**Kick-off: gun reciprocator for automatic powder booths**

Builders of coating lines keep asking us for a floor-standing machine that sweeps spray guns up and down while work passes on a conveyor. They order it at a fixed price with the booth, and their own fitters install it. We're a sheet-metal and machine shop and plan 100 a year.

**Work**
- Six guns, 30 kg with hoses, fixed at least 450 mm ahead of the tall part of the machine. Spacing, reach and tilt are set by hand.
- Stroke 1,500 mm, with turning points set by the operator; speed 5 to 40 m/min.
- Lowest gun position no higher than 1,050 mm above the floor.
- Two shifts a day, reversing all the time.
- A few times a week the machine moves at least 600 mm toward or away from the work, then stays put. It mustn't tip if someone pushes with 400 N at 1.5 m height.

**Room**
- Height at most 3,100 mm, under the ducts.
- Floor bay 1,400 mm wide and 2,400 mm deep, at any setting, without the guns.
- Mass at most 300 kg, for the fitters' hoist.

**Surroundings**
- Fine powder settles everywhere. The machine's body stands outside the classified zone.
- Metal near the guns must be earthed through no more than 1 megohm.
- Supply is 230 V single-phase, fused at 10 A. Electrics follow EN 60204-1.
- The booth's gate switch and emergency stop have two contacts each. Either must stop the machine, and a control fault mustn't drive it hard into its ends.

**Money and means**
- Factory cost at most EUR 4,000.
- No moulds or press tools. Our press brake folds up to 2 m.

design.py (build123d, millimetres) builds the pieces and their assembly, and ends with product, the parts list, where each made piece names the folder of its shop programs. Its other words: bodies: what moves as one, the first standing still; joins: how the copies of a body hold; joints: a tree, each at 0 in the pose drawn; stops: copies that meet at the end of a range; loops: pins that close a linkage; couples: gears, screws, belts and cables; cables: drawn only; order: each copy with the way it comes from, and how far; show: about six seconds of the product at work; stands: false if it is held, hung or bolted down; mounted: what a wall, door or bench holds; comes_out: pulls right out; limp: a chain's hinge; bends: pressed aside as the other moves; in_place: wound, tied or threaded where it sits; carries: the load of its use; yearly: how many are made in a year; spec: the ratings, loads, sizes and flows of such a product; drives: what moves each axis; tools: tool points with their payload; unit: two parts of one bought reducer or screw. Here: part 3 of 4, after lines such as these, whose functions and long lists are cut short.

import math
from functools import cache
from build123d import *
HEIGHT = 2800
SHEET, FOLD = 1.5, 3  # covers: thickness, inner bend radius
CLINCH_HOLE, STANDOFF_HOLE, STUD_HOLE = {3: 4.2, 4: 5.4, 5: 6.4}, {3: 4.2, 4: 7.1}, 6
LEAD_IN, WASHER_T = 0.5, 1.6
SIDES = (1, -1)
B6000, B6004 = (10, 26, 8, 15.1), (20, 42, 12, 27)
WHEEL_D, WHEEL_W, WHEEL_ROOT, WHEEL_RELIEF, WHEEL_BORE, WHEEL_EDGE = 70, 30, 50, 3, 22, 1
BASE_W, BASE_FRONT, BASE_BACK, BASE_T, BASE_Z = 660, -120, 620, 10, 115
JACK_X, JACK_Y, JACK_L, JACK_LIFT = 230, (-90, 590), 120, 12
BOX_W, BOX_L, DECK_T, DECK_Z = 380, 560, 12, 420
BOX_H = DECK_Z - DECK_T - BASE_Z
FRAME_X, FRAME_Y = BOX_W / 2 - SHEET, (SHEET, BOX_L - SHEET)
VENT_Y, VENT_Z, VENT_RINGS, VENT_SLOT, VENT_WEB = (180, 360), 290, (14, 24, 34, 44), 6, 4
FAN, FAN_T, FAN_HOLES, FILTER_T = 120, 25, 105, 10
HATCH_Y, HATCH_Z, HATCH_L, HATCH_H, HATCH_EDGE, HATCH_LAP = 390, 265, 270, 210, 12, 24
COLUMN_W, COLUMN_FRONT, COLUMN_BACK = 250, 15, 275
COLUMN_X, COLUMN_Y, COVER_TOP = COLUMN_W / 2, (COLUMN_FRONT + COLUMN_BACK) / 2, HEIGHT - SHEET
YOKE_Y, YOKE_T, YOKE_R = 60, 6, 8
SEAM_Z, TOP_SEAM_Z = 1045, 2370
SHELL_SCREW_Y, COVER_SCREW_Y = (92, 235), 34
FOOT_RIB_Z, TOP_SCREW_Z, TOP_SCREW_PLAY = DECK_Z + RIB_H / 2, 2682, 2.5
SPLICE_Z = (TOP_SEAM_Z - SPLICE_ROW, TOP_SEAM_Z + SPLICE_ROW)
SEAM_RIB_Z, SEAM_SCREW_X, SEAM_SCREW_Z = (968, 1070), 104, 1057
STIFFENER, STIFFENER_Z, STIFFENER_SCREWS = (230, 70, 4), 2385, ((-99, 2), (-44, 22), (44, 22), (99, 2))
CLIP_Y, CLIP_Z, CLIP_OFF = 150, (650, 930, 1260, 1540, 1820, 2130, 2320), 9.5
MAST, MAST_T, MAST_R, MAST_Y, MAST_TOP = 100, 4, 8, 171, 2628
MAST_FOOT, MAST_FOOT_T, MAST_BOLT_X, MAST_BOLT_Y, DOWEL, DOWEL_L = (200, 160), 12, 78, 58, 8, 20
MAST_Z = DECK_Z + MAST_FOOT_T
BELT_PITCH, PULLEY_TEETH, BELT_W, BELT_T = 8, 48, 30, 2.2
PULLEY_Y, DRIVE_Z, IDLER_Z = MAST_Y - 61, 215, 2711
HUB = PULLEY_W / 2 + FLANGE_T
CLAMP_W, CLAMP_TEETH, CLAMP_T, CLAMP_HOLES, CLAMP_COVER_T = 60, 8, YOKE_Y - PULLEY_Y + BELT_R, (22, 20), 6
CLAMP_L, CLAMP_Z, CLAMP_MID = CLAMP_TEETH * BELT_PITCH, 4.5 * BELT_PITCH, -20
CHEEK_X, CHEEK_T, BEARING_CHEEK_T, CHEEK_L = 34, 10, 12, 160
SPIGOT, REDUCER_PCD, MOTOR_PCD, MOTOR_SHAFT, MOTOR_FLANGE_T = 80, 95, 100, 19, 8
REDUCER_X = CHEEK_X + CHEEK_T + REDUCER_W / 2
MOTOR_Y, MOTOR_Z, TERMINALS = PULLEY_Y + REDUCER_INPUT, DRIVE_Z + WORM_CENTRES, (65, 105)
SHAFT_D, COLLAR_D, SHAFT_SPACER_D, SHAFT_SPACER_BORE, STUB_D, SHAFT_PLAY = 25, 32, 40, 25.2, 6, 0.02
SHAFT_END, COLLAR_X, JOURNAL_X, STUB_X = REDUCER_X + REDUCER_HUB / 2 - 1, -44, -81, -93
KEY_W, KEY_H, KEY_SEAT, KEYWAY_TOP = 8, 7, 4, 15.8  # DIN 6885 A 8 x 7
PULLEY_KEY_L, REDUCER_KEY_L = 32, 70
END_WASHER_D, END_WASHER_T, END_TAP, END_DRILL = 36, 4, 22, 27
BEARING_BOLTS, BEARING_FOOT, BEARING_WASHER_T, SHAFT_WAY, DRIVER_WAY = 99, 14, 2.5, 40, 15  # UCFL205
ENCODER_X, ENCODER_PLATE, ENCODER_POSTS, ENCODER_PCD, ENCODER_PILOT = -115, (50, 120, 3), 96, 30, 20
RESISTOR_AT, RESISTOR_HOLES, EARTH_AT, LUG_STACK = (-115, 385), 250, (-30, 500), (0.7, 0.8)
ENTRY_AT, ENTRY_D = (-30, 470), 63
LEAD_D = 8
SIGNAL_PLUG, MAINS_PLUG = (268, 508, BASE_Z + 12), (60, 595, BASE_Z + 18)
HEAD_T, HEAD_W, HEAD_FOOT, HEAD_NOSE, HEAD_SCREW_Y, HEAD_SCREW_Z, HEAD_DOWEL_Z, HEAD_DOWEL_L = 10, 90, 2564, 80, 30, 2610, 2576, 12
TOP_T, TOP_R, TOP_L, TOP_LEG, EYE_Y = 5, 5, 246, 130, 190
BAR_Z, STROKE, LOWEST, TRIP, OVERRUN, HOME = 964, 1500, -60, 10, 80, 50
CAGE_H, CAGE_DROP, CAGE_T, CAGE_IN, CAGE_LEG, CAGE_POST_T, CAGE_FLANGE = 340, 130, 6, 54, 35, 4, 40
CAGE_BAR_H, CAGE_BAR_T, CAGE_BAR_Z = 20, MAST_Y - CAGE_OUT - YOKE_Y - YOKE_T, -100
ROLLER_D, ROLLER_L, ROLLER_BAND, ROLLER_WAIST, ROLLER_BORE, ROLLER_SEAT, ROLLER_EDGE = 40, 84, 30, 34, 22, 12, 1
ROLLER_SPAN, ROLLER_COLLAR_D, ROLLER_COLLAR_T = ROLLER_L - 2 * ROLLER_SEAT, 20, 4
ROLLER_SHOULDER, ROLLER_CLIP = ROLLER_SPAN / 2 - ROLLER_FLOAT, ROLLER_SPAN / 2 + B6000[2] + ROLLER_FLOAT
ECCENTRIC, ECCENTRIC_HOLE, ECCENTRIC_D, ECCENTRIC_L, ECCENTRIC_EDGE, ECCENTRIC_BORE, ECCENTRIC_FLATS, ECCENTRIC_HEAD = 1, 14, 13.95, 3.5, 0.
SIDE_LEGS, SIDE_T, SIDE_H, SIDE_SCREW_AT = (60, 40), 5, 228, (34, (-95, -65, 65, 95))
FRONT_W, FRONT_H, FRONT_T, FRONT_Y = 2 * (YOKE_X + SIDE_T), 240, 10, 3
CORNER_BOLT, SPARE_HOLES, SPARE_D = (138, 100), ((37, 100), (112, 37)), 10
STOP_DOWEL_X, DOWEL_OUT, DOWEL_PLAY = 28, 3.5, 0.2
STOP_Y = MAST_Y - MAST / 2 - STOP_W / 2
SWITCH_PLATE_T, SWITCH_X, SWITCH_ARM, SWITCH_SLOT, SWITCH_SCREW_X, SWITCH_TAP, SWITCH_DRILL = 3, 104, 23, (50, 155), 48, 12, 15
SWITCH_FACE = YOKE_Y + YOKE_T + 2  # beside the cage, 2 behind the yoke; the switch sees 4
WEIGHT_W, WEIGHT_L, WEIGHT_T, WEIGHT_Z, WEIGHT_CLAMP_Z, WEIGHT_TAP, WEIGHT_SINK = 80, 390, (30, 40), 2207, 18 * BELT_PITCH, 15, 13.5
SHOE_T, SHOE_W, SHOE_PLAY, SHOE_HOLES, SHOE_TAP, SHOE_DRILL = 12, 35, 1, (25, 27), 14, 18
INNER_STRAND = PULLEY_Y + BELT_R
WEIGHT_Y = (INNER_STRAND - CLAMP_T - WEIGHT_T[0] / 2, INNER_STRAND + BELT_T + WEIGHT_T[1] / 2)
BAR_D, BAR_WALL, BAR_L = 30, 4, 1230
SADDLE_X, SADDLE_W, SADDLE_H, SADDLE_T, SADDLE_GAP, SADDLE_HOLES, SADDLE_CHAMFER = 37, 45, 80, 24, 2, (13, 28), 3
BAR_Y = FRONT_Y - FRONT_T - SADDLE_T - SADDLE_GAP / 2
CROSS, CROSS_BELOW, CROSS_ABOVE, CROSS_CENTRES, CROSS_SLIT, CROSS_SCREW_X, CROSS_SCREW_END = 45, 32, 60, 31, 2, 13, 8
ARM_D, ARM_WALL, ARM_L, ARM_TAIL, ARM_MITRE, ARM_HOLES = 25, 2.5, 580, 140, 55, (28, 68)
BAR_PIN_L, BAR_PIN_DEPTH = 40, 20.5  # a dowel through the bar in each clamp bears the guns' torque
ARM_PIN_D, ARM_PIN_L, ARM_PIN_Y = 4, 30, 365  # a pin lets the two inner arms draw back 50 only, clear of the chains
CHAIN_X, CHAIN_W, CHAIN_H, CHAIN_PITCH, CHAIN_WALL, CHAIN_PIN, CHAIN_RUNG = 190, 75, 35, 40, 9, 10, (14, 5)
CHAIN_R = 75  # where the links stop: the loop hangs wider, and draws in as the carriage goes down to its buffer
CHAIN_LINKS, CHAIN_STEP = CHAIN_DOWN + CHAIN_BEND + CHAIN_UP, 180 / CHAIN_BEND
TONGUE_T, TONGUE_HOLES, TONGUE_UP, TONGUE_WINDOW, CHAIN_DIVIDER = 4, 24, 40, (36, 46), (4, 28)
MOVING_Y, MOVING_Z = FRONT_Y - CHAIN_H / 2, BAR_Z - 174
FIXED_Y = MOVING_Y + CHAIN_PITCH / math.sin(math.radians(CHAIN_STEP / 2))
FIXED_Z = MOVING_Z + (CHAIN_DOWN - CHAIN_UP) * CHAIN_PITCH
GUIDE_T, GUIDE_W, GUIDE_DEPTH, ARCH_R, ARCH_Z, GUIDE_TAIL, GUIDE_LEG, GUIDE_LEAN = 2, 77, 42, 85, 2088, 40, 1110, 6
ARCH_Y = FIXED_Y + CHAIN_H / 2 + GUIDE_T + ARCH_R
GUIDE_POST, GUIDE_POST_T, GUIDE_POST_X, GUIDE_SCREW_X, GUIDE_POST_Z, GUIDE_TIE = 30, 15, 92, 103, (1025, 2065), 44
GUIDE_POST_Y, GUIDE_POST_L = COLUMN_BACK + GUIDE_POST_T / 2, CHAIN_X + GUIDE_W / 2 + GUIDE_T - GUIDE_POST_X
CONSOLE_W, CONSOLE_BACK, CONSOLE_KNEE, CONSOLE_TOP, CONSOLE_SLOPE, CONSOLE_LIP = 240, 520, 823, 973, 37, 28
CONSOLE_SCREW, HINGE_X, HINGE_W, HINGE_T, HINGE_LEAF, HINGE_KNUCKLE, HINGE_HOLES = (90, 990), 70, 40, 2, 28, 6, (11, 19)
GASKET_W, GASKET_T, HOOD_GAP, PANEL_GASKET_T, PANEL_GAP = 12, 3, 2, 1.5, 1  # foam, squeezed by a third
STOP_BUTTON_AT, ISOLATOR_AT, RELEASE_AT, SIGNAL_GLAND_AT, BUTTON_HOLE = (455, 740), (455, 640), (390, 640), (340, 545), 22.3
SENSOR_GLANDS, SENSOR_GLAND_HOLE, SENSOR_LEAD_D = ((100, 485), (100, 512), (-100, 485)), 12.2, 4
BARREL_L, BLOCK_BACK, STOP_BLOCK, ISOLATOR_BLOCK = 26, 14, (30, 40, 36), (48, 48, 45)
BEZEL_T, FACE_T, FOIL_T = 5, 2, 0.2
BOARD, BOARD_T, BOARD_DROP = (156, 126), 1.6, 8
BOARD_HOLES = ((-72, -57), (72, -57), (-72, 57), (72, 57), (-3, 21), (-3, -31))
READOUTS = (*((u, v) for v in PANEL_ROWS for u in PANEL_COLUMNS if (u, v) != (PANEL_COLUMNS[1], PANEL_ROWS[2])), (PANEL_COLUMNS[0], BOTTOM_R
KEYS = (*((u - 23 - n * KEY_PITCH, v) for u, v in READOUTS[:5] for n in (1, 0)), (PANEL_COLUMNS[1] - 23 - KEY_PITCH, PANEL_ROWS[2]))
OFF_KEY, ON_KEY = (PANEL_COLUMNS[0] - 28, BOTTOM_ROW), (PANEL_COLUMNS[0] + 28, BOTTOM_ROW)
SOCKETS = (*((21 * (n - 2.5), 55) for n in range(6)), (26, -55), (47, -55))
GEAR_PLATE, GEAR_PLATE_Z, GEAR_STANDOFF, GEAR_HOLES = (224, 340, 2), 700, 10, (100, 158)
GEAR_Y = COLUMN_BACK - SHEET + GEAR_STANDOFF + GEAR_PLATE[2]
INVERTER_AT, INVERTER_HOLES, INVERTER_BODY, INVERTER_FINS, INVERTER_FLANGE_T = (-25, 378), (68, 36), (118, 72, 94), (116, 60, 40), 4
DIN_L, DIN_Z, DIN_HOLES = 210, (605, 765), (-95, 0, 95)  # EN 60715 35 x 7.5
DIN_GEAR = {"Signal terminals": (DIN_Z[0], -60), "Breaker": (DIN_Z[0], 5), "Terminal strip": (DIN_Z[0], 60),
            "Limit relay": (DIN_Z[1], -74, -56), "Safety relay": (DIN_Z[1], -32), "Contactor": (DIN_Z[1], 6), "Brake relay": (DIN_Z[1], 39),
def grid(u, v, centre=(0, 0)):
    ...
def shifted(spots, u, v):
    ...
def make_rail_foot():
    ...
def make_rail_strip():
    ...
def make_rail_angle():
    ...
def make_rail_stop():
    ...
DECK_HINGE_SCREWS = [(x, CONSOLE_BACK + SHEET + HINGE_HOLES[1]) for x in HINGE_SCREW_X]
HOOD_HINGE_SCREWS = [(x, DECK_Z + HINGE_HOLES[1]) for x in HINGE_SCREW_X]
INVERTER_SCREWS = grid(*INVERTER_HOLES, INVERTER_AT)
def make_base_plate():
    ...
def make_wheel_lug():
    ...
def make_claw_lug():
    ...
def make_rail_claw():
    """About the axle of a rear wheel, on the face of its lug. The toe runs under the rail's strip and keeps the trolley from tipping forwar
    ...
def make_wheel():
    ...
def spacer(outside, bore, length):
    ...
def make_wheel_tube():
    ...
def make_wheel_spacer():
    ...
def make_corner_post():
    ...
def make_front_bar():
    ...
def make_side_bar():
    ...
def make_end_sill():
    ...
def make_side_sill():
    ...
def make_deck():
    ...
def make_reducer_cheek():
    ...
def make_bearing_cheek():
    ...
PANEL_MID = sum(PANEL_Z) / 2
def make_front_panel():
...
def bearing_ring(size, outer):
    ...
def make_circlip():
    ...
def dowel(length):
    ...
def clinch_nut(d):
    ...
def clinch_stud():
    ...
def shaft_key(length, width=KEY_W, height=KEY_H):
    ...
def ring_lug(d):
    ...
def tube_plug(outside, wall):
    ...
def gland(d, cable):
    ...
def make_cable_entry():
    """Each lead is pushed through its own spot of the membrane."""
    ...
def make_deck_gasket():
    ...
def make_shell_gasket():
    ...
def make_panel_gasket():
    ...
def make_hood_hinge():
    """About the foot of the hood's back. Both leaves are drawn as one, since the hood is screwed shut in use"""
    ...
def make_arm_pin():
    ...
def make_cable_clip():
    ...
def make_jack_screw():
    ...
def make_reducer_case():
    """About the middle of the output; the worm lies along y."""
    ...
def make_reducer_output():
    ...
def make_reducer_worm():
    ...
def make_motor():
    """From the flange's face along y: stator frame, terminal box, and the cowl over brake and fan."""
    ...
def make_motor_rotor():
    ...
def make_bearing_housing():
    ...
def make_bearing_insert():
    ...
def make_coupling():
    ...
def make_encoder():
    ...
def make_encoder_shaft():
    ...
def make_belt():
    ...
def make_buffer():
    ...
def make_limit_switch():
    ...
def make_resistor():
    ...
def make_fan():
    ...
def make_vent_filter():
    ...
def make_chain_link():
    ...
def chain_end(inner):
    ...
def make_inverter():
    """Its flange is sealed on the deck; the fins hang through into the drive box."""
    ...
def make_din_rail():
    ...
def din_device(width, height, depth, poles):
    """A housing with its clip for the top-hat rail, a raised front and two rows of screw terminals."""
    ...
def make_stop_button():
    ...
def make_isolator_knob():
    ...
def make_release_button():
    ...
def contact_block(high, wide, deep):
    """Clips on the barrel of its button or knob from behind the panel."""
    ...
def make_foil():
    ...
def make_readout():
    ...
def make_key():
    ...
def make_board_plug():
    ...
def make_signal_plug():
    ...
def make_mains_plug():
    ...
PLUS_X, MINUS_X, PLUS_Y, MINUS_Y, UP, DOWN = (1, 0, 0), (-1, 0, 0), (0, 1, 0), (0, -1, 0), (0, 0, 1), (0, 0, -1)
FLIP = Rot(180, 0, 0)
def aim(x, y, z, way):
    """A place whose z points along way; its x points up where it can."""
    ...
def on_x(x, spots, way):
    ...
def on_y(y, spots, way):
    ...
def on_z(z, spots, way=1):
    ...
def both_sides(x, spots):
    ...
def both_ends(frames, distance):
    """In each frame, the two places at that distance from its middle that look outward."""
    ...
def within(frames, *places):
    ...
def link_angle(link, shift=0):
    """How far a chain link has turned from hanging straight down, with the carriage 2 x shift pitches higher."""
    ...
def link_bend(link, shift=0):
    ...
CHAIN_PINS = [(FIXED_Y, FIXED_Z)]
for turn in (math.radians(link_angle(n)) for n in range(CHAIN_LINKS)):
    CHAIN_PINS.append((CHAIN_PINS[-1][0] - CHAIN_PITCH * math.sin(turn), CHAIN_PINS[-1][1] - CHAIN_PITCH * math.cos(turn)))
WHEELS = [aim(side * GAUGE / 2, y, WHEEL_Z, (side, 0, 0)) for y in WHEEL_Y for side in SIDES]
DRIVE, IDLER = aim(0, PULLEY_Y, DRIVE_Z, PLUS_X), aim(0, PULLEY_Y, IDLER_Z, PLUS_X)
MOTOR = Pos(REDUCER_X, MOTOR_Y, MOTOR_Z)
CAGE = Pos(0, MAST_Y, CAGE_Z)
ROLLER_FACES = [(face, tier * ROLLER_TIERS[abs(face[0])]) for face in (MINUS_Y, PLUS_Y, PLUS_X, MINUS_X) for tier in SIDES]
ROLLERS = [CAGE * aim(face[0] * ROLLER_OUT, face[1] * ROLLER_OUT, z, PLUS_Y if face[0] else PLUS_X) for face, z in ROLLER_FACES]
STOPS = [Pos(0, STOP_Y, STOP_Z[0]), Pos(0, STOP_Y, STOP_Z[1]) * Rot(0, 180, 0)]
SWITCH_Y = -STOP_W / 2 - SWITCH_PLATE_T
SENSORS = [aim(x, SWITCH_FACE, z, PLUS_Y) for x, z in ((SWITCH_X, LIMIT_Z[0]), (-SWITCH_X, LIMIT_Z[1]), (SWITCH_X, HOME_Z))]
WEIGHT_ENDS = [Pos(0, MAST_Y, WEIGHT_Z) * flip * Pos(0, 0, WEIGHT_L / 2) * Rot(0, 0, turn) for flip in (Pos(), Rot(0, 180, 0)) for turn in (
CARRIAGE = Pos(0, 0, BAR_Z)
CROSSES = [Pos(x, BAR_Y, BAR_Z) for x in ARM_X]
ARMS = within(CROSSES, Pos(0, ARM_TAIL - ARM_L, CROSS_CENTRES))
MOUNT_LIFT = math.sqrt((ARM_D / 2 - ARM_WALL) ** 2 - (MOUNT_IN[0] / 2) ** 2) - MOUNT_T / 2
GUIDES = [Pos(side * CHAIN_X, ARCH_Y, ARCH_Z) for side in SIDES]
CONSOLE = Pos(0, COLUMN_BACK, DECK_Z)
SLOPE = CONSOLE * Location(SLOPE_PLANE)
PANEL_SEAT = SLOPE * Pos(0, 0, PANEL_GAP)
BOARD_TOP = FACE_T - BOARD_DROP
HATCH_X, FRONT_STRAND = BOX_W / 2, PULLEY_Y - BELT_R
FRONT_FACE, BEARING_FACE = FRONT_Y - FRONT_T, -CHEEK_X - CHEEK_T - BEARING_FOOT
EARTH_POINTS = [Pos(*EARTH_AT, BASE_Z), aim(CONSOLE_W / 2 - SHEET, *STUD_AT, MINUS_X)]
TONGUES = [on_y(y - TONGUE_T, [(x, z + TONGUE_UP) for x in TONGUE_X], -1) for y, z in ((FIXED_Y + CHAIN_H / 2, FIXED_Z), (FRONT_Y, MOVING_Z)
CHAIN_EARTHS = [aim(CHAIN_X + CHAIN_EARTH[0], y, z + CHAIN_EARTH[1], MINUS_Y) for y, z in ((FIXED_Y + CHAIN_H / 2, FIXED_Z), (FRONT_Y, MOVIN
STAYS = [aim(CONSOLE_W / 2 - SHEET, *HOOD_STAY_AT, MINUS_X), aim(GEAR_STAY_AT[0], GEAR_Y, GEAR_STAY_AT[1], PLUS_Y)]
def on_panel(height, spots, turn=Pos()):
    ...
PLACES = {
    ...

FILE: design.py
    "Switch nut": within(within(SENSORS, Pos(0, 0, STOP_Y + SWITCH_Y - SWITCH_FACE)), FLIP, Pos(0, 0, SWITCH_PLATE_T)),
    "Head cheek": [Pos(side * (MAST + HEAD_T) / 2, MAST_Y, HEAD_FOOT) for side in SIDES],
    "Head dowel": both_sides(MAST / 2 - DOWEL_OUT, shifted(HEAD_DOWELS, -MAST_Y, 0)),
    "Head bolt": both_sides(MAST / 2 + HEAD_T, shifted(HEAD_SCREWS, -MAST_Y, 0)),
    "Head nut": within(both_sides(MAST / 2 - MAST_T, shifted(HEAD_SCREWS, -MAST_Y, 0)), FLIP),
    "Cheek screw": on_z(COVER_TOP, CHEEK_SCREWS),
    "Top bearing outer": both_ends([IDLER], HUB - B6004[2]),
    "Top bearing inner": both_ends([IDLER], HUB - B6004[2]),
    "Axle spacer": both_ends([IDLER], HUB),
    "Tension screw": on_z(COVER_TOP, TENSION_SCREWS),
    "Cage post": within([CAGE], *(turn * Pos(CAGE_IN, CAGE_IN) for turn in (Pos(), Rot(0, 180, 0), FLIP, Rot(0, 0, 180)))),
    "Cage plate": within([CAGE], *(turn * Pos(0, 0, CAGE_H / 2) for turn in (Rot(0, 180, 0), Pos()))),
    "Roller": ROLLERS,
    "Roller bearing outer": both_ends(ROLLERS, ROLLER_SPAN / 2),
    "Roller bearing inner": both_ends(ROLLERS, ROLLER_SPAN / 2),
    "Circlip": both_ends(ROLLERS, ROLLER_CLIP),
    "Roller tube": within(ROLLERS, Pos(0, 0, -ROLLER_SPAN / 2)),
    "Roller spacer": both_ends(ROLLERS, ROLLER_SPAN / 2 + B6000[2]),
    "Eccentric bush": both_ends([place * Rot(0, 0, 0 if z > 0 else 180) * Pos(-ECCENTRIC, 0, 0) for place, (_, z) in zip(ROLLERS, ROLLER_FACES)], CAGE_IN + CAGE_POST_T),
    "Roller bolt": within(ROLLERS, Pos(0, 0, CAGE_IN + CAGE_POST_T + ECCENTRIC_HEAD)),
    "Roller nut": within(ROLLERS, FLIP * Pos(0, 0, CAGE_IN + CAGE_POST_T + ECCENTRIC_HEAD)),
    "Yoke screw": within([CARRIAGE], *on_y(YOKE_Y, YOKE_SCREWS, -1)),
    "Belt clamp": [Pos(0, FRONT_STRAND, BAR_Z + CLAMP_MID + side * CLAMP_Z) * Rot(90, 0, 0) for side in SIDES] + [Pos(0, INNER_STRAND, WEIGHT_Z + side * WEIGHT_CLAMP_Z) * Rot(-90, 0, 0) for side in SIDES],
    "Clamp cover": [Pos(0, FRONT_STRAND - BELT_T, BAR_Z + CLAMP_MID + side * CLAMP_Z) for side in SIDES],
    "Clamp screw": within([CARRIAGE], *on_y(FRONT_STRAND - BELT_T - CLAMP_COVER_T, clamp_screws(CLAMP_Z, CLAMP_MID), -1)),
    "Weight screw": on_y(WEIGHT_Y[1] + WEIGHT_T[1] / 2, shifted(clamp_screws(WEIGHT_CLAMP_Z), 0, -WEIGHT_Z), 1),
    "Guide shoe": WEIGHT_ENDS,
    "Shoe washer": within(WEIGHT_ENDS, *on_z(SHOE_T, SHOE_SCREWS)),
    "Shoe screw": within(WEIGHT_ENDS, *on_z(SHOE_T + WASHER_T, SHOE_SCREWS)),
    "Side plate": [Pos(side * FRONT_W / 2, FRONT_Y, BAR_Z) * Rot(0, 90 + side * 90, 0) for side in SIDES],
    "Side screw": within([CARRIAGE], *both_sides(FRONT_W / 2, SIDE_PLATE_SCREWS)),
    "Corner washer": within([CARRIAGE], *on_y(FRONT_FACE, grid(*CORNER_BOLT), -1)),
    "Corner bolt": within([CARRIAGE], *on_y(FRONT_FACE - WASHER_T, grid(*CORNER_BOLT), -1)),
    "Corner nut": within([CARRIAGE], *on_y(FRONT_Y + SIDE_T, grid(*CORNER_BOLT), 1)),
    "Chain bar screw": within([CARRIAGE], *on_y(FRONT_FACE, CHAIN_BAR_SCREWS, -1)),
    "Bar clamp": [Location(Plane((side * SADDLE_X, BAR_Y, BAR_Z), x_dir=way, z_dir=PLUS_X)) for way in (PLUS_Y, MINUS_Y) for side in SIDES],
    "Bar clamp screw": within([CARRIAGE], *on_y(BAR_Y - SADDLE_T - SADDLE_GAP / 2, SADDLE_SCREWS, -1)),
    "Bar pin": on_y(BAR_Y + BAR_PIN_L / 2, [(side * SADDLE_X, BAR_Z) for side in SIDES], -1),
    "Cross clamp": CROSSES,
    "Pinch screw": within(CROSSES, *on_y(-CROSS / 2, BAR_PINCH, -1), *on_x(CROSS / 2, ARM_PINCH, 1)),
    "Gun arm": ARMS,
    "Bar plug": both_sides(BAR_L / 2, [(BAR_Y, BAR_Z)]),
    "Arm plug": within(ARMS, aim(0, ARM_L, 0, PLUS_Y)),
    "Arm pin": within(ARMS[::3], Pos(0, ARM_PIN_Y, 0)),
    "Gun mount": within(ARMS, Pos(0, 0, MOUNT_LIFT)),
    "Mount screw": within(ARMS, *on_z(ARM_D / 2, [(0, y) for y in ARM_HOLES])),
    "Cover rib": [Pos(0, COLUMN_BACK, z) for z in (FOOT_RIB_Z, GUIDE_POST_Z[1])],
    "Cover screw": on_y(COLUMN_FRONT, FOOT_SCREWS, -1) + both_sides(COLUMN_X, [(COVER_SCREW_Y, TOP_SCREW_Z)]),
    "Stiffener screw": on_y(COLUMN_FRONT, shifted(STIFFENER_SCREWS, 0, -STIFFENER_Z), -1),
    "Rib screw": both_sides(COLUMN_X, shell_screws(LOWER_LEVELS[1])) + both_sides(COLUMN_X, shell_screws(*UPPER_LEVELS[1:3])),
    "Seam screw": both_sides(COLUMN_X, shell_screws(SEAM_SCREW_Z, SPLICE_Z[1])) + on_y(COLUMN_BACK, SEAM_SCREWS, 1),
    "Shell screw": both_sides(COLUMN_X, shell_screws(FOOT_RIB_Z, TOP_SCREW_Z)),
    "Cap screw": on_z(HEIGHT, CAP_SCREWS),
    "Cable clip": on_x(SHEET - COLUMN_X, [(CLIP_Y, z) for z in CLIP_Z], 1),
    "Slot seal": [Pos(side * COLUMN_X, YOKE_Y + YOKE_T / 2, BAR_Z) * Rot(0, 0, 90 - side * 90) for side in SIDES],
    "Facing seal": [Pos(side * COLUMN_X, YOKE_Y + YOKE_T / 2, BAR_Z) * Rot(0, 0, 90 - side * 90) * FLIP for side in SIDES],
    "Guide cheek": [guide * Pos(way * side * (GUIDE_W + GUIDE_T) / 2, 0, 0) for guide, side in zip(GUIDES, SIDES) for way in SIDES],
    "Guide floor": GUIDES,
    "Guide lid": within(GUIDES, Rot(-GUIDE_LEAN, 0, 0) * Pos(0, ARCH_R + GUIDE_DEPTH, 0)),
    "Guide post": [Pos(side * GUIDE_POST_X, GUIDE_POST_Y, z) * Rot(0, 90 - side * 90, 0) for side in SIDES for z in GUIDE_POST_Z],
    "Guide screw": on_y(COLUMN_BACK + GUIDE_POST_T, [(side * GUIDE_SCREW_X, z) for side in SIDES for z in GUIDE_POST_Z], 1),
    "Fixed chain end": [Pos(side * CHAIN_X, FIXED_Y, FIXED_Z) for side in SIDES],
    "Moving chain end": [Pos(side * CHAIN_X, MOVING_Y, MOVING_Z) for side in SIDES],
    "Chain link": [Pos(side * CHAIN_X, *CHAIN_PINS[n]) * Rot(-link_angle(n), 0, 0) for side in SIDES for n in range(CHAIN_LINKS)],
    "Chain earth washer": CHAIN_EARTHS,
    "Chain lug": within(CHAIN_EARTHS, Pos(0, 0, LUG_STACK[0]) * Rot(0, 0, -90)),
    "Chain earth screw": within(CHAIN_EARTHS, Pos(0, 0, sum(LUG_STACK))),
    "Chain earth nut": within(CHAIN_EARTHS[:1], FLIP * Pos(0, 0, GUIDE_T)),
    "Fixed end screw": TONGUES[0],
    "Fixed end nut": on_y(ARCH_Y - ARCH_R, [(x, FIXED_Z + TONGUE_UP) for x in TONGUE_X], 1),
    "Moving end screw": TONGUES[1],
    "Gear standoff": on_y(COLUMN_BACK - SHEET, GEAR_SCREWS, 1),
    "Gear plate screw": on_y(GEAR_Y, GEAR_SCREWS, 1),
    "Gear plate nut": on_y(GEAR_Y - GEAR_PLATE[2], DIN_SCREWS, -1),
    "Inverter screw": on_z(DECK_Z + INVERTER_FLANGE_T, INVERTER_SCREWS),
    "DIN rail": [Pos(0, GEAR_Y, z) for z in DIN_Z],
    **{name: [Pos(x, GEAR_Y, z) for x in places] for name, (z, *places) in DIN_GEAR.items()},
    "DIN screw": on_y(GEAR_Y + 1, DIN_SCREWS, 1),
    "Console screw": on_y(COLUMN_BACK + HOOD_GAP + SHEET, CONSOLE_SCREWS, 1) + on_z(DECK_Z + HINGE_T, DECK_HINGE_SCREWS) + on_y(CONSOLE_BACK + SHEET + HINGE_T, HOOD_HINGE_SCREWS, 1),
    "Lip spacer": on_y(COLUMN_BACK, CONSOLE_SCREWS, 1),
    "Hood hinge": [Pos(side * HINGE_X, CONSOLE_BACK + SHEET, DECK_Z) for side in SIDES],
    "Hinge nut": on_y(CONSOLE_BACK, HOOD_HINGE_SCREWS, -1),
    "Stay stud": [place * Pos(0, 0, -sheet) for place, sheet in zip(STAYS, (SHEET, GEAR_PLATE[2]))],
    "Stay eye": [place * Rot(0, 0, -90 * n - 90) for n, place in enumerate(STAYS)],

    "Stay nut": within(STAYS, Pos(0, 0, LUG_STACK[1])),
    "Switchgear nut": on_x(CONSOLE_W / 2 - SHEET, [STOP_BUTTON_AT, ISOLATOR_AT, RELEASE_AT], -1),
    "Bezel nut": on_panel(-PANEL_GAP - SHEET, BEZEL_SCREWS, FLIP),
    "Bezel screw": on_panel(FACE_T + FOIL_T + BEZEL_T, BEZEL_SCREWS),
    "Board standoff": on_panel(FACE_T, BOARD_HOLES, FLIP),
    "Board screw": on_panel(BOARD_TOP - BOARD_T, BOARD_HOLES, FLIP),
    "Readout": on_panel(BOARD_TOP, READOUTS),
    "Key": on_panel(BOARD_TOP, KEYS),
    "Board plug": on_panel(BOARD_TOP - BOARD_T, SOCKETS, FLIP),
}


def placed(name, piece):
    return [place * piece for place in PLACES[name]]


if __name__ == "__main__":
    assembly = Compound(children=[
        *placed("Rail foot", make_rail_foot()),  # Rail foot
        *placed("Rail strip", make_rail_strip()),  # Rail strip
        *placed("Rail angle", make_rail_angle()),  # Rail angle
        *placed("Rail stop", make_rail_stop()),  # Rail stop
        Pos(0, 0, BASE_Z) * make_base_plate(),  # Base plate-1
        *placed("Wheel lug", make_wheel_lug()),  # Wheel lug
        *placed("Claw lug", make_claw_lug()),  # Claw lug
        *placed("Rail claw", make_rail_claw()),  # Rail claw
        *placed("Claw screw", cap_screw(6, 16)),  # Claw screw
        *placed("Wheel", make_wheel()),  # Wheel
        *placed("Wheel bearing outer", bearing_ring(B6000, True)),  # Wheel bearing outer
        *placed("Wheel bearing inner", bearing_ring(B6000, False)),  # Wheel bearing inner
        *placed("Wheel tube", make_wheel_tube()),  # Wheel tube
        *placed("Wheel spacer", make_wheel_spacer()),  # Wheel spacer
        *placed("Wheel bolt", cap_screw(10, 65)),  # Wheel bolt
        *placed("Wheel nut", nut(10, 8.4, 3)),  # Wheel nut
        *placed("Jack screw", make_jack_screw()),  # Jack screw
        *placed("Corner post", make_corner_post()),  # Corner post
        Pos(0, FRAME_Y[0], BASE_Z + BOX_H) * make_front_bar(),  # Front bar-1
        *placed("Side bar", make_side_bar()),  # Side bar
        *placed("End sill", make_end_sill()),  # End sill
        *placed("Side sill", make_side_sill()),  # Side sill
        Pos(CHEEK_X + CHEEK_T / 2, PULLEY_Y, DRIVE_Z) * make_reducer_cheek(),  # Reducer cheek-1
        Pos(BEARING_CHEEK_T / 2 - CHEEK_X - CHEEK_T, PULLEY_Y, DRIVE_Z) * make_bearing_cheek(),  # Bearing cheek-1
        Pos(0, 0, DECK_Z) * make_deck(),  # Deck-1
        *placed("Dowel", dowel(DOWEL_L)),  # Dowel
        Pos(*ENTRY_AT, DECK_Z) * make_cable_entry(),  # Cable entry-1
        Pos(0, SHEET / 2, PANEL_MID) * make_front_panel(),  # Front panel-1
        Pos(0, BOX_L - SHEET / 2, PANEL_MID) * make_rear_panel(),  # Rear panel-1
        Pos(-FRAME_X - SHEET / 2, BOX_L / 2, PANEL_MID) * make_vent_panel(),  # Vent panel-1
        Pos(FRAME_X + SHEET / 2, BOX_L / 2, PANEL_MID) * make_hatch_panel(),  # Hatch panel-1
        Pos(HATCH_X, HATCH_Y, HATCH_Z) * make_hatch(),  # Hatch-1
        *placed("Panel screw", flange_screw(5, 8)),  # Panel screw
        *placed("Hatch nut", clinch_nut(5)),  # Hatch nut
        *placed("Hatch screw", flange_screw(5, 8)),  # Hatch screw
        *placed("Vent filter", make_vent_filter()),  # Vent filter
        *placed("Filter screw", button_screw(4, 20)),  # Filter screw
        Pos(FILTER_T - FRAME_X, VENT_Y[1], VENT_Z) * make_fan(),  # Fan-1
        *placed("Fan screw", button_screw(4, 45)),  # Fan screw
        *placed("Fan nut", nut(4, 3.2, 1.8)),  # Fan nut
        *placed("Gland", gland(16, LEAD_D)),  # Gland
        *placed("Gland nut", nut(16, 5, flats=20)),  # Gland nut
        Pos(*RESISTOR_AT, BASE_Z) * make_resistor(),  # Braking resistor-1
        *placed("Resistor screw", cap_screw(5, 10)),  # Resistor screw
        *placed("Earth lock washer", spacer(11, 6.4, LUG_STACK[0])),  # Earth lock washer
        *placed("Earth lug", ring_lug(6)),  # Earth lug
        EARTH_POINTS[0] * Pos(0, 0, sum(LUG_STACK)) * hex_bolt(6, 10),  # Earth screw-1
        EARTH_POINTS[1] * Pos(0, 0, -SHEET) * clinch_stud(),  # Earth stud-1
        EARTH_POINTS[1] * Pos(0, 0, sum(LUG_STACK)) * nut(6, 5.2),  # Earth nut-1
        Pos(REDUCER_X, PULLEY_Y, DRIVE_Z) * make_reducer_case(),  # Reducer case-1
        DRIVE * Pos(0, 0, REDUCER_X) * make_reducer_output(),  # Reducer output-1
        Pos(REDUCER_X, PULLEY_Y, MOTOR_Z) * make_reducer_worm(),  # Reducer worm-1
        MOTOR * make_motor(),  # Motor-1
        MOTOR * make_motor_rotor(),  # Motor rotor-1
        MOTOR * Pos(MOTOR_SHAFT / 2 - 3.5, -20, 0) * Rot(90, 0, 0) * shaft_key(32, 6, 6),  # Motor key-1
        *placed("Motor bolt", hex_bolt(6, 16)),  # Motor bolt
        *placed("Reducer screw", cap_screw(8, 20)),  # Reducer screw
        DRIVE * make_drive_shaft(),  # Drive shaft-1
        DRIVE * Pos(SHAFT_D / 2 - KEY_SEAT, 0, 0) * shaft_key(PULLEY_KEY_L),  # Pulley key-1
        DRIVE * Pos(SHAFT_D / 2 - KEY_SEAT, 0, REDUCER_X) * shaft_key(REDUCER_KEY_L),  # Reducer key-1
        DRIVE * make_drive_pulley(),  # Drive pulley-1
        DRIVE * Pos(0, 0, HUB) * make_shaft_spacer(),  # Shaft spacer-1
        DRIVE * Pos(0, 0, SHAFT_END + 1) * make_end_washer(),  # End washer-1
        DRIVE * Pos(0, 0, SHAFT_END + 1 + END_WASHER_T) * cap_screw(8, 20),  # End screw-1
        Pos(-CHEEK_X - CHEEK_T, PULLEY_Y, DRIVE_Z) * make_bearing_housing(),  # Bearing housing-1
        DRIVE * Pos(0, 0, COLLAR_X - 35) * make_bearing_insert(),  # Bearing insert-1
        DRIVE * aim((SHAFT_D - SHAFT_PLAY) / 2 + 6, 0, COLLAR_X - 31, PLUS_X) * set_screw(6, 6),  # Bearing set screw-1
        *placed("Bearing washer", spacer(24, 13, BEARING_WASHER_T)),  # Bearing washer
        *placed("Bearing bolt", cap_screw(12, 30)),  # Bearing bolt
        DRIVE * Pos(0, 0, JOURNAL_X - 27) * make_coupling(),  # Coupling-1
        *placed("Coupling screw", set_screw(4, 6)),  # Coupling screw
        Pos(ENCODER_X, PULLEY_Y, DRIVE_Z) * make_encoder(),  # Encoder-1
        DRIVE * Pos(0, 0, ENCODER_X) * make_encoder_shaft(),  # Encoder shaft-1
        Pos(ENCODER_X, PULLEY_Y, DRIVE_Z) * make_encoder_plate(),  # Encoder plate-1
        *placed("Encoder post", make_encoder_post()),  # Encoder post
        *placed("Post screw", cap_screw(6, 80)),  # Post screw
        *placed("Encoder screw", button_screw(3, 8)),  # Encoder screw
        Pos(0, PULLEY_Y, (DRIVE_Z + IDLER_Z) / 2) * make_belt(),  # Belt-1
        Pos(0, MAST_Y, MAST_Z) * make_mast(),  # Mast-1
        Pos(0, MAST_Y, DECK_Z) * make_mast_foot(),  # Mast foot-1
        *placed("Mast bolt", cap_screw(12, 25)),  # Mast bolt
        *placed("Stop bar", make_stop_bar()),  # Stop bar
        *placed("Stop strap", make_stop_strap()),  # Stop strap
        *placed("Stop bolt", hex_bolt(8, 160)),  # Stop bolt
        *placed("Stop dowel", dowel(DOWEL_L)),  # Stop dowel
        *placed("Buffer", make_buffer()),  # Buffer
        *placed("Switch plate", make_switch_plate()),  # Switch plate
        *placed("Switch screw", button_screw(5, 12)),  # Switch screw
        *placed("Limit switch", make_limit_switch()),  # Limit switch
        *placed("Home switch", make_limit_switch()),  # Home switch
        *placed("Switch nut", nut(12, 4, flats=17)),  # Switch nut
        *placed("Head cheek", make_head_cheek()),  # Head cheek
        Pos(0, COLUMN_Y, COVER_TOP) * make_top_plate(),  # Top plate-1
        aim(0, EYE_Y, COVER_TOP - TOP_T, DOWN) * nut(16, 13),  # Eye nut-1
        *placed("Cheek screw", flange_screw(5, 16)),  # Cheek screw
        *placed("Head dowel", dowel(HEAD_DOWEL_L)),  # Head dowel
        *placed("Head bolt", cap_screw(8, 25)),  # Head bolt
        *placed("Head nut", nut(8, 6.8, 2.4)),  # Head nut
        IDLER * make_top_pulley(),  # Top pulley-1
        IDLER * make_top_axle(),  # Top axle-1
        IDLER * Pos(0, 0, B6004[2] - HUB) * make_axle_tube(),  # Axle tube-1
        *placed("Axle spacer", make_axle_spacer()),  # Axle spacer
        *placed("Top bearing outer", bearing_ring(B6004, True)),  # Top bearing outer
        *placed("Top bearing inner", bearing_ring(B6004, False)),  # Top bearing inner
        *placed("Tension screw", hex_bolt(8, 120)),  # Tension screw
        *placed("Cage post", make_cage_post()),  # Cage post
        *placed("Cage plate", make_cage_plate()),  # Cage plate
        Pos(0, YOKE_Y + YOKE_T, BAR_Z + CAGE_BAR_Z) * make_cage_bar(),  # Cage bar-1
        *placed("Roller", make_roller()),  # Roller
        *placed("Roller bearing outer", bearing_ring(B6000, True)),  # Roller bearing outer
        *placed("Roller bearing inner", bearing_ring(B6000, False)),  # Roller bearing inner
        *placed("Circlip", make_circlip()),  # Circlip
        *placed("Roller tube", make_roller_tube()),  # Roller tube
        *placed("Roller spacer", make_roller_spacer()),  # Roller spacer
        *placed("Eccentric bush", make_eccentric_bush()),  # Eccentric bush
        *placed("Roller bolt", cap_screw(10, 140)),  # Roller bolt
        *placed("Roller nut", nut(10, 8.4, 3)),  # Roller nut
        Pos(0, YOKE_Y, BAR_Z) * make_yoke(),  # Yoke-1
        *placed("Yoke screw", cap_screw(6, 12)),  # Yoke screw
        *placed("Belt clamp", make_belt_clamp()),  # Belt clamp
        *placed("Clamp cover", make_clamp_cover()),  # Clamp cover
        *placed("Clamp screw", cap_screw(6, 25)),  # Clamp screw
        Pos(0, WEIGHT_Y[0], WEIGHT_Z) * make_front_weight(),  # Front weight-1
        Pos(0, WEIGHT_Y[1], WEIGHT_Z) * make_rear_weight(),  # Rear weight-1
        *placed("Weight screw", sunk_screw(6, 65)),  # Weight screw
        *placed("Guide shoe", make_guide_shoe()),  # Guide shoe
        *placed("Shoe washer", spacer(18, 6.4, WASHER_T)),  # Shoe washer
        *placed("Shoe screw", button_screw(6, 25)),  # Shoe screw
        *placed("Side plate", make_side_plate()),  # Side plate
        *placed("Side screw", button_screw(6, 12)),  # Side screw
        Pos(0, FRONT_Y, BAR_Z) * make_front_plate(),  # Front plate-1
        *placed("Corner washer", spacer(16, 8.4, WASHER_T)),  # Corner washer
        *placed("Corner bolt", cap_screw(8, 30)),  # Corner bolt
        *placed("Corner nut", nut(8, 6.8, 2.4)),  # Corner nut
        Pos(0, FRONT_Y, BAR_Z) * make_chain_bar(),  # Chain bar-1
        *placed("Chain bar screw", flange_screw(6, 16)),  # Chain bar screw
        *placed("Bar clamp", make_bar_clamp()),  # Bar clamp
        *placed("Bar clamp screw", cap_screw(6, 60)),  # Bar clamp screw
        Pos(0, BAR_Y, BAR_Z) * make_gun_bar(),  # Gun bar-1
        *placed("Bar pin", dowel(BAR_PIN_L)),  # Bar pin
        *placed("Cross clamp", make_cross_clamp()),  # Cross clamp
        *placed("Pinch screw", cap_screw(6, 40)),  # Pinch screw
        *placed("Gun arm", make_gun_arm()),  # Gun arm
        *placed("Bar plug", tube_plug(BAR_D, BAR_WALL)),  # Bar plug
        *placed("Arm plug", tube_plug(ARM_D, ARM_WALL)),  # Arm plug
        *placed("Arm pin", make_arm_pin()),  # Arm pin
        *placed("Gun mount", make_gun_mount()),  # Gun mount
        *placed("Mount screw", cap_screw(5, 16)),  # Mount screw
        Pos(0, COLUMN_FRONT, DECK_Z) * make_front_cover(),  # Front cover-1
        Pos(0, COLUMN_FRONT, TOP_SEAM_Z) * make_top_cover(),  # Top cover-1
        Pos(0, COLUMN_FRONT + SHEET, STIFFENER_Z) * make_cover_stiffener(),  # Cover stiffener-1
        Pos(0, COLUMN_FRONT + SHEET, DECK_Z) * make_foot_bar(),  # Foot bar-1
        Pos(0, COLUMN_BACK, DECK_Z) * make_lower_shell(),  # Lower shell-1
        Pos(0, COLUMN_BACK, SEAM_Z) * make_upper_shell(),  # Upper shell-1
        Pos(0, COLUMN_BACK, TOP_SEAM_Z) * make_top_shell(),  # Top shell-1
        Pos(0, COLUMN_BACK, TOP_SEAM_Z) * make_splice_rib(),  # Splice rib-1
        *placed("Cover rib", make_cover_rib()),  # Cover rib
        Pos(0, COLUMN_BACK, GUIDE_POST_Z[0]) * make_seam_rib(),  # Seam rib-1
        Pos(0, COLUMN_Y, COVER_TOP) * make_cap(),  # Cap-1
        *placed("Slot seal", slot_seal(1)),  # Slot seal
        *placed("Facing seal", slot_seal(-1)),  # Facing seal
        *placed("Cover screw", flange_screw(5, 8)),  # Cover screw
        *placed("Stiffener screw", flange_screw(5, 8)),  # Stiffener screw
        *placed("Rib screw", flange_screw(5, 8)),  # Rib screw
        *placed("Seam screw", flange_screw(5, 8)),  # Seam screw
        *placed("Shell screw", flange_screw(5, 8)),  # Shell screw
        *placed("Cap screw", flange_screw(5, 8)),  # Cap screw
        *placed("Cable clip", make_cable_clip()),  # Cable clip
        *placed("Sensor gland", gland(12, SENSOR_LEAD_D)),  # Sensor gland
        *placed("Sensor gland nut", nut(12, 4, flats=15)),  # Sensor gland nut
        *placed("Guide cheek", make_guide_cheek()),  # Guide cheek
        *placed("Guide floor", make_guide_floor()),  # Guide floor
        *placed("Guide lid", make_guide_lid()),  # Guide lid
        *placed("Guide post", make_guide_post()),  # Guide post
        *placed("Guide screw", flange_screw(6, 25)),  # Guide screw
        *placed("Fixed chain end", chain_end(True)),  # Fixed chain end
        *placed("Chain link", make_chain_link()),  # Chain link
        *placed("Moving chain end", chain_end(False)),  # Moving chain end
        *placed("Chain lug", ring_lug(5)),  # Chain lug
        *placed("Chain earth washer", spacer(10, 5.3, LUG_STACK[0])),  # Chain earth washer
        *placed("Chain earth screw", cap_screw(5, 12)),  # Chain earth screw
        *placed("Chain earth nut", make_flange_nut()),  # Chain earth nut
        *placed("Fixed end screw", cap_screw(5, 12)),  # Fixed end screw
        *placed("Fixed end nut", make_flange_nut()),  # Fixed end nut
        *placed("Moving end screw", cap_screw(5, 10)),  # Moving end screw
        *placed("Gear standoff", spacer(STANDOFF_HOLE[4], 4, GEAR_STANDOFF)),  # Gear standoff
        Pos(0, GEAR_Y, GEAR_PLATE_Z) * make_gear_plate(),  # Gear plate-1
        *placed("Gear plate nut", clinch_nut(4)),  # Gear plate nut
        *placed("Gear plate screw", button_screw(4, 8)),  # Gear plate screw
        Pos(*INVERTER_AT, DECK_Z) * make_inverter(),  # Inverter-1
        *placed("Inverter screw", button_screw(4, 12)),  # Inverter screw
        *placed("DIN rail", make_din_rail()),  # DIN rail
        *placed("DIN screw", button_screw(4, 6)),  # DIN screw
        *placed("Breaker", din_device(36, 85, 72, 2)),  # Breaker
        *placed("Terminal strip", din_device(62, 62, 48, 10)),  # Terminal strip
        *placed("Signal terminals", din_device(62, 62, 48, 10)),  # Signal terminals
        *placed("Contactor", din_device(45, 77, 86, 4)),  # Contactor
        *placed("Brake relay", din_device(16, 80, 66, 2)),  # Brake relay
        *placed("Limit relay", din_device(16, 80, 66, 2)),  # Limit relay
        *placed("Safety relay", din_device(22.5, 100, 115, 4)),  # Safety relay
        *placed("Power supply", din_device(53, 90, 58, 4)),  # Power supply
        CONSOLE * make_console_body(),  # Console body-1
        CONSOLE * Pos((SHEET - CONSOLE_W) / 2, 0, 0) * make_console_side(),  # Console side-1
        CONSOLE * Pos((CONSOLE_W - SHEET) / 2, 0, 0) * make_switch_side(),  # Switch side-1
        *placed("Console screw", flange_screw(5, 10)),  # Console screw
        *placed("Lip spacer", spacer(10, 5.3, HOOD_GAP)),  # Lip spacer
        *placed("Hood hinge", make_hood_hinge()),  # Hood hinge
        *placed("Hinge nut", clinch_nut(5)),  # Hinge nut
        *placed("Stay stud", clinch_stud()),  # Stay stud
        *placed("Stay eye", ring_lug(6)),  # Stay eye
        *placed("Stay nut", nut(6, 5.2)),  # Stay nut
        CONSOLE * make_deck_gasket(),  # Deck gasket-1
        CONSOLE * make_shell_gasket(),  # Shell gasket-1
        SLOPE * make_panel_gasket(),  # Panel gasket-1
        aim(CONSOLE_W / 2, *STOP_BUTTON_AT, PLUS_X) * make_stop_button(),  # Stop button-1
        aim(CONSOLE_W / 2, *STOP_BUTTON_AT, PLUS_X) * contact_block(*STOP_BLOCK),  # Stop contacts-1
        aim(CONSOLE_W / 2, *ISOLATOR_AT, PLUS_X) * make_isolator_knob(),  # Isolator knob-1
        aim(CONSOLE_W / 2, *ISOLATOR_AT, PLUS_X) * contact_block(*ISOLATOR_BLOCK),  # Isolator-1
        aim(CONSOLE_W / 2, *RELEASE_AT, PLUS_X) * make_release_button(),  # Release button-1
        aim(CONSOLE_W / 2, *RELEASE_AT, PLUS_X) * contact_block(*STOP_BLOCK),  # Release contacts-1
        *placed("Switchgear nut", nut(22, 6, flats=27)),  # Switchgear nut
        PANEL_SEAT * make_face_plate(),  # Face plate-1
        PANEL_SEAT * Pos(0, 0, FACE_T) * make_foil(),  # Foil-1
        PANEL_SEAT * Pos(0, 0, FACE_T + FOIL_T) * make_bezel(),  # Bezel-1
        *placed("Bezel nut", clinch_nut(3)),  # Bezel nut
        *placed("Bezel screw", button_screw(3, 12)),  # Bezel screw
        *placed("Board standoff", spacer(STANDOFF_HOLE[3], 3, BOARD_DROP)),  # Board standoff
        PANEL_SEAT * Pos(0, 0, BOARD_TOP - BOARD_T) * make_control_board(),  # Control board-1
        *placed("Board screw", button_screw(3, 6)),  # Board screw
        *placed("Readout", make_readout()),  # Readout
        *placed("Key", make_key()),  # Key
        PANEL_SEAT * Pos(*OFF_KEY, BOARD_TOP) * make_key(),  # Off key-1
        PANEL_SEAT * Pos(*ON_KEY, BOARD_TOP) * make_key(),  # On key-1
        *placed("Board plug", make_board_plug()),  # Board plug
        aim(*SIGNAL_PLUG, MINUS_Y) * make_signal_plug(),  # Signal plug-1
        aim(*MAINS_PLUG, MINUS_X) * make_mains_plug(),  # Mains plug-1
    ])


# Product

YELLOW, BLACK, ZINC = "#f6b800 paint", "#151517 paint", "zinc steel"
STEEL, SHEET_STEEL, TURNING_STEEL, ALUMINIUM = "mild steel S235", "steel DC01", "free-cutting steel 11SMnPb30", "aluminium 6061-T6"
MOTOR_NAME = "brake motor IEC 80 B14, 230 V three-phase, 750 W, 1400 rpm, spring-applied 24 V brake 10 Nm"
REDUCER_NAME = "worm reducer NMRV063, 15:1"
CHAIN_NAME = f"cable chain 25 x 57, pitch {CHAIN_PITCH}, R{CHAIN_R}"


def made(material, finish, *names):
    return {name: {"folder": name.lower().replace(" ", "_"), "material": material, "finish": finish} for name in names}


def standard(size, *names):
    return {name: {"bought": size, "finish": ZINC if size.startswith(("ISO4", "ISO7", "ISO10")) else "steel"} for name in names}


def unit(name, finish, material, grams=None, **more):
    return {"bought": name, "finish": finish, "material": material, **({"grams": grams} if grams else {}), **more}


def thread(male, d, pitch, start, end):
    return {"male": male, "d": d, "pitch": pitch, "from": start, "to": end}


def serrated(d, length, *names):
    return {name: unit(f"serrated flange button screw M{d} x {length}", ZINC, "bolt steel 23MnB4", threads=[thread(True, d, {5: 0.8, 6: 1}[d], [0, 0, 0], [0, 0, -length])]) for name in names}


def each(name, *numbers):
    """The names of a piece's copies: all, or those with these numbers."""
    return [f"{name}-{n}" for n in numbers or range(1, len(PLACES.get(name, [0])) + 1)]


def all_of(*names):
    return [copy for name in names for copy in each(name)]


def share(name, n, among):
    """The copies of a piece that belong to the n-th of several like groups."""
    count = len(PLACES[name]) // among
    return each(name)[n * count:(n + 1) * count]


def place_of(copy):
    name, _, number = copy.rpartition("-")
    return PLACES[name][int(number) - 1]


def spot(place):
    return [round(v, 3) for v in place.position]


def way_of(place, sign=1):
    return [round(sign * v, 6) + 0.0 for v in place.z_axis.direction]


def put(copies, way=None, travel=40):
    return {"put": [copies] if isinstance(copies, str) else copies, **({"from": list(way), "travel": travel} if way else {})}


def along_axis(copies, travel=25, sign=1):
    """Screws, nuts and rings go in along their own axes: a step for each direction."""
    ways = {}
    for copy in copies:
        ways.setdefault(tuple(way_of(place_of(copy), sign)), []).append(copy)
    return [put(same, way, travel) for way, same in ways.items()]


def group(name, *steps):
    return {"group": name, "steps": list(steps)}


def joined(kind, copies, *others):
    return [[copy, other, kind] for copy in copies for other in others]


def bearing_steps(kind, tube, n, among):
    """A bearing from one end, the tube between them, and the other bearing."""
    (outer, inner), way = (share(f"{kind} bearing {part}", n, among) for part in ("outer", "inner")), way_of(place_of(share(f"{kind} bearing outer", n, among)[0]))
    back = [-v for v in way]
    return [put([outer[0], inner[0]], way, 20), put(tube, back, 90), put([outer[1], inner[1]], back, 20)]


def wheel_steps(n):
    return [group(f"wheel {n + 1}", put(f"Wheel-{n + 1}"), *bearing_steps("Wheel", f"Wheel tube-{n + 1}", n, 4)), put(f"@wheel {n + 1}", DOWN, 70)]


def roller_steps(n):
    face, bolt = ROLLER_FACES[n][0], f"Roller bolt-{n + 1}"
    return [group(f"roller {n + 1}", put(f"Roller-{n + 1}"), *bearing_steps("Roller", f"Roller tube-{n + 1}", n, 8), *along_axis(share("Circlip", n, 8), 10), *along_axis(share("Roller spacer", n, 8), 20)),
            put(f"@roller {n + 1}", face, 70), *along_axis(share("Eccentric bush", n, 8), 10), *along_axis([bolt], 150), *along_axis([f"Roller nut-{n + 1}"], 20)]


def sensor_steps(switch, n):
    front_nut, back_nut = share("Switch nut", n, len(SENSORS))
    return [put(switch, PLUS_Y, 50), put(front_nut, MINUS_Y, 20), put(back_nut, PLUS_Y, 45)]


def stop_steps(n):
    bar, up = f"Stop bar-{n + 1}", way_of(STOPS[n])
    return [group(f"stop {n + 1}", put(bar), put(share("Stop dowel", n, 2), PLUS_Y, 25), put(f"Buffer-{n + 1}", up), put(f"Switch plate-{n + 1}", MINUS_Y), put(f"Switch screw-{n + 1}", MINUS_Y),
                  *sensor_steps(f"Limit switch-{n + 1}", n), *(sensor_steps("Home switch-1", 2) if n == 0 else [])),
            put(f"@stop {n + 1}", MINUS_Y, 80), {"put": [f"Stop strap-{n + 1}"], "path": [[0, 5, 0], [0, 0, 30 * up[2]], [0, 80, 0]]}, put(share("Stop bolt", n, 2), MINUS_Y, 170)]


def cheek_steps(n):
    out = (SIDES[n], 0, 0)
    return [group(f"head cheek {n + 1}", put(f"Head cheek-{n + 1}"), put(share("Head dowel", n, 2), out, 20)), put(f"@head cheek {n + 1}", out), put(share("Head bolt", n, 2), out, 30),
            {"put": share("Head nut", n, 2), "path": [[-15 * SIDES[n], 0, 0], [0, 0, 200]]}]


def guide_steps(n):
    (outer, inner), inward = share("Guide cheek", n, 2), (-SIDES[n], 0, 0)
    return [group(f"hose guide {n + 1}", put(outer), put(f"Guide floor-{n + 1}", inward, 90), put(inner, inward, 60), put(share("Guide post", n, 2), inward, 100), put(f"Guide lid-{n + 1}", PLUS_Y)),
            put(f"@hose guide {n + 1}", (SIDES[n], 0, 0), 100), put(share("Guide screw", n, 2), PLUS_Y, 45)]


def chain_steps(n):
    behind_guide = [[0, 9, 0], [0, 0, -60], [SIDES[n] * 100, 0, 0]]
    earth = [*(put(each(name), MINUS_Y) for name in ("Chain earth washer", "Chain lug", "Chain earth screw")), {"put": ["Chain earth nut-1"], "path": behind_guide}] if n == 0 else []
    return [put(f"Fixed chain end-{n + 1}", MINUS_Y, 60), put(share("Fixed end screw", n, 2), MINUS_Y), {"put": share("Fixed end nut", n, 2), "path": behind_guide},
            put(f"Moving chain end-{n + 1}", MINUS_Y, 60), put(share("Moving end screw", n, 2), MINUS_Y), *earth,
            *({"put": [link], "in_place": "opened"} for link in share("Chain link", n, 2))]  # the links come snapped together as one chain


def arm_steps(n):
    return [group(f"arm {n + 1}", put(f"Gun arm-{n + 1}"), put(f"Gun mount-{n + 1}", MINUS_Y, 110), put(share("Mount screw", n, 6), UP)), put(f"@arm {n + 1}", MINUS_Y, 180)]


def hinge(name, on, place, way=None):
    return {"name": name, "type": "hinge", "on": on, "moves": name, "at": spot(place), "axis": list(way or way_of(place))}


def rolling(place, toward, moving, radius):
    """Degrees a mm of a wheel that moves along a face; toward points from its axis to that face."""
    return math.degrees(-Vector(way_of(place)).cross(Vector(toward)).dot(Vector(moving)) / radius)


def link_name(side, n):
    return f"{'right' if side > 0 else 'left'} chain link {n + 1}"


def travel_to(distance, seconds):
    wheels = {f"wheel {n + 1}": distance * rolling(place, DOWN, MINUS_Y, (WHEEL_D + WHEEL_ROOT) / 4) for n, place in enumerate(WHEELS)}
    return {"move": {"travel": distance, **wheels}, "seconds": seconds}


def lift_to(shift, seconds):
    """The carriage 2 x shift chain pitches up, with its rollers turned and the chains rolled on."""
    lift = 2 * CHAIN_PITCH * shift
    rollers = {f"roller {n + 1}": lift * rolling(place, [-v for v in face], UP, ROLLER_D / 2) for n, (place, (face, _)) in enumerate(zip(ROLLERS, ROLLER_FACES))}
    bends = {link_name(side, n - 1): link_bend(n, shift) - link_bend(n) for side in SIDES for n in range(1, CHAIN_LINKS)}
    return {"move": {"lift": lift, **rollers, **bends}, "seconds": seconds, "steady": True}


ROLLER_PARTS = [[f"Roller-{n + 1}", *share("Roller bearing outer", n, 8), *share("Circlip", n, 8)] for n in range(8)]
MOVING = {
    "carriage": [*all_of("Cage post", "Cage plate", "Cage bar", "Roller bearing inner", "Roller tube", "Roller spacer", "Eccentric bush", "Roller bolt", "Roller nut", "Yoke", "Yoke screw", "Clamp cover", "Clamp screw",
                         "Side plate", "Side screw", "Front plate", "Corner washer", "Corner bolt", "Corner nut", "Chain bar", "Chain bar screw", "Bar clamp", "Bar clamp screw", "Gun bar",
                         "Bar pin", "Cross clamp", "Pinch screw", "Gun arm", "Bar plug", "Arm plug", "Arm pin", "Gun mount", "Mount screw", "Moving chain end", "Moving end screw"),
                 *each("Belt clamp", 1, 2), "Chain earth washer-2", "Chain lug-2", "Chain earth screw-2"],
    "counterweight": [*all_of("Front weight", "Rear weight", "Weight screw", "Guide shoe", "Shoe washer", "Shoe screw"), *each("Belt clamp", 3, 4)],
    "drive pulley": all_of("Drive shaft", "Pulley key", "Reducer key", "Drive pulley", "Shaft spacer", "End washer", "End screw", "Reducer output", "Bearing insert", "Bearing set screw",
                           "Coupling", "Coupling screw", "Encoder shaft"),
    "top pulley": all_of("Top pulley", "Top bearing outer"),
    "motor rotor": all_of("Motor rotor", "Motor key", "Reducer worm"),
    **{f"roller {n + 1}": parts for n, parts in enumerate(ROLLER_PARTS)},
    **{f"wheel {n + 1}": [f"Wheel-{n + 1}", *share("Wheel bearing outer", n, 4)] for n in range(4)},
    **{f"jack {n + 1}": [f"Jack screw-{n + 1}"] for n in range(4)},
    **{link_name(side, n): [share("Chain link", k, 2)[n]] for k, side in enumerate(SIDES) for n in range(CHAIN_LINKS)},
}

PIECES = {
    **made(STEEL, "#2b2b2e paint", "Rail foot", "Rail strip", "Rail angle", "Rail stop"),
    **made(STEEL, YELLOW, "Base plate", "Wheel lug", "Claw lug", "Corner post", "Front bar", "Side bar", "End sill", "Side sill", "Reducer cheek", "Bearing cheek", "Deck", "Foot bar",
           "Cover stiffener", "Cover rib", "Seam rib", "Splice rib", "Top plate", "Head cheek"),
    **made(SHEET_STEEL, YELLOW, "Front cover", "Top cover", "Lower shell", "Upper shell", "Top shell", "Cap", "Console body", "Console side", "Switch side"),
    **made(SHEET_STEEL, BLACK, "Front panel", "Rear panel", "Vent panel", "Hatch panel", "Hatch", "Guide cheek", "Guide floor", "Guide lid"),
    **made(STEEL, BLACK, "Guide post", "Yoke", "Side plate", "Chain bar", "Front weight", "Rear weight"),
    **made("structural steel S355", BLACK, "Gun mount"),
    **made(STEEL, "grey paint", "Mast", "Mast foot"),
    **made(STEEL, ZINC, "Stop bar", "Stop strap", "Switch plate", "Cage post", "Cage plate", "Cage bar", "Clamp cover", "End washer", "Encoder plate", "Rail claw", "Gun bar"),
    **made(TURNING_STEEL, ZINC, "Wheel tube", "Wheel spacer", "Roller tube", "Roller spacer", "Eccentric bush", "Axle tube", "Axle spacer", "Shaft spacer", "Encoder post"),
    **made("steel C45", "blackened steel", "Wheel", "Drive shaft", "Top axle"),
    **made(ALUMINIUM, "aluminium", "Bar clamp", "Cross clamp", "Bezel"),
    **made(ALUMINIUM, BLACK, "Front plate"),
    **made("aluminium 5052-H32", "#eeeeea paint", "Face plate"),
    **made("stainless steel 304", "stainless steel", "Gun arm"),
    **made("galvanised steel DX51D", ZINC, "Gear plate"),
    **made("acetal (POM)", "white plastic", "Roller", "Guide shoe"),
    **made("FR4", "green", "Control board"),
    **{name: unit("EPDM lip seal 21, flocked, on a steel-cored edge clip for 1.5 sheet, cut to length", "black rubber", "rubber EPDM") for name in ("Slot seal", "Facing seal")},
    **standard("BEARING 6000", "Wheel bearing outer", "Wheel bearing inner", "Roller bearing outer", "Roller bearing inner"),
    **standard("BEARING 6004", "Top bearing outer", "Top bearing inner"),
    **standard("ISO7380 M3x6", "Board screw"),
    **standard("ISO7380 M3x8", "Encoder screw"),
    **standard("ISO7380 M3x12", "Bezel screw"),
    **standard("ISO7380 M4x6", "DIN screw"),
    **standard("ISO7380 M4x8", "Gear plate screw"),
    **standard("ISO7380 M4x12", "Inverter screw"),
    **standard("ISO7380 M4x20", "Filter screw"),
    **standard("ISO7380 M4x45", "Fan screw"),
    **serrated(5, 8, "Panel screw", "Hatch screw", "Cover screw", "Stiffener screw", "Rib screw", "Seam screw", "Shell screw", "Cap screw"),
    **serrated(5, 10, "Console screw"),
    **serrated(5, 16, "Cheek screw"),
    **serrated(6, 16, "Chain bar screw"),
    **serrated(6, 25, "Guide screw"),
    **standard("ISO7380 M5x12", "Switch screw"),
    **standard("ISO7380 M6x12", "Side screw"),
    **standard("ISO7380 M6x25", "Shoe screw"),
    **standard("ISO4762 M5x10", "Resistor screw", "Moving end screw"),
    **standard("ISO4762 M5x12", "Fixed end screw", "Chain earth screw"),
    **standard("ISO4762 M5x16", "Mount screw"),
    **standard("ISO4762 M6x12", "Yoke screw"),
    **standard("ISO4762 M6x16", "Claw screw"),
    **standard("ISO4762 M6x25", "Clamp screw"),
    **standard("ISO4762 M6x40", "Pinch screw"),
    **standard("ISO4762 M6x60", "Bar clamp screw"),
    **standard("ISO4762 M6x80", "Post screw"),
    **standard("ISO4762 M8x20", "Reducer screw", "End screw"),
    **standard("ISO4762 M8x30", "Corner bolt"),
    **standard("ISO4762 M8x25", "Head bolt"),
    **standard("ISO4017 M8x120", "Tension screw"),
    **standard("ISO4762 M10x65", "Wheel bolt"),
    **standard("ISO4762 M10x140", "Roller bolt"),
    **standard("ISO4762 M12x25", "Mast bolt"),
    **standard("ISO4762 M12x30", "Bearing bolt"),
    **standard("ISO4017 M6x10", "Earth screw"),
    **standard("ISO4017 M6x16", "Motor bolt"),
    **standard("ISO4017 M8x160", "Stop bolt"),
    **standard("ISO10642 M6x65", "Weight screw"),
    **standard("ISO4026 M4x6", "Coupling screw"),
    **standard("ISO4026 M6x6", "Bearing set screw"),
    **standard("ISO4032 M6", "Earth nut", "Stay nut"),
    **standard("ISO10511 M4", "Fan nut"),
    **standard("ISO7040 M8", "Corner nut", "Head nut"),
    **standard("ISO7040 M10", "Wheel nut", "Roller nut"),
    **standard("ISO7089 M8", "Corner washer"),
    **standard("ISO7089 M12", "Bearing washer"),
    **standard("ISO2338 8x12", "Head dowel"),
    **standard("ISO2338 8x20", "Dowel", "Stop dowel"),
    **standard("ISO2338 8x40", "Bar pin"),
    **standard("STUD M6x16", "Earth stud", "Stay stud"),
    **standard("CLINCH M3", "Bezel nut"),
    **standard("CLINCH M4", "Gear plate nut"),
    **standard("CLINCH M5", "Hatch nut", "Hinge nut"),

    **standard("STANDOFF M3x8", "Board standoff"),
    **standard("STANDOFF M4x10", "Gear standoff"),
    "Gland": {"bought": "GLAND M16", "finish": "black plastic"},
    "Gland nut": unit("gland lock nut M16 x 1.5", "black plastic", "PA6", threads=[thread(False, 16, 1.5, [0, 0, 0], [0, 0, 5])]),
    "Sensor gland": {"bought": "GLAND M12", "finish": "black plastic"},
    "Sensor gland nut": unit("gland lock nut M12 x 1.5", "black plastic", "PA6", threads=[thread(False, 12, 1.5, [0, 0, 0], [0, 0, 4])]),
    "Eye nut": unit("hexagon weld nut DIN 929 M16", "steel", "cold-heading steel C10C", threads=[thread(False, 16, 2, [0, 0, 0], [0, 0, 13])]),
    "Arm pin": unit("spring pin ISO 8752 4 x 30", "stainless steel", "stainless spring steel 301"),
    "Circlip": unit("internal circlip DIN 472 26 x 1.2", "blackened steel", "spring steel", flexible=True),
    "Motor key": unit("parallel key DIN 6885 A 6 x 6 x 32", "steel", "steel C45"),
    "Pulley key": unit("parallel key DIN 6885 A 8 x 7 x 32", "steel", "steel C45"),
    "Reducer key": unit("parallel key DIN 6885 A 8 x 7 x 70", "steel", "steel C45"),
    "Jack screw": unit("star knob screw M10 x 120", "#3a3b3e plastic", STEEL, 105, threads=[thread(True, 10, 1.5, [0, 0, 0], [0, 0, -JACK_L])]),
    "Earth lug": unit("earth ring lug M6, crimped, 2.5 mm2", "tin", "copper"),
    "Chain lug": unit("earth ring lug M5, crimped, 2.5 mm2", "tin", "copper"),
    **dict.fromkeys(("Fixed end nut", "Chain earth nut"), unit("serrated flange nut DIN 6923 M5", ZINC, "bolt steel 23MnB4", threads=[thread(False, 5, 0.8, [0, 0, 0], [0, 0, 5])])),
    "Chain earth washer": unit("serrated lock washer DIN 6798 A 5.3", ZINC, "spring steel"),
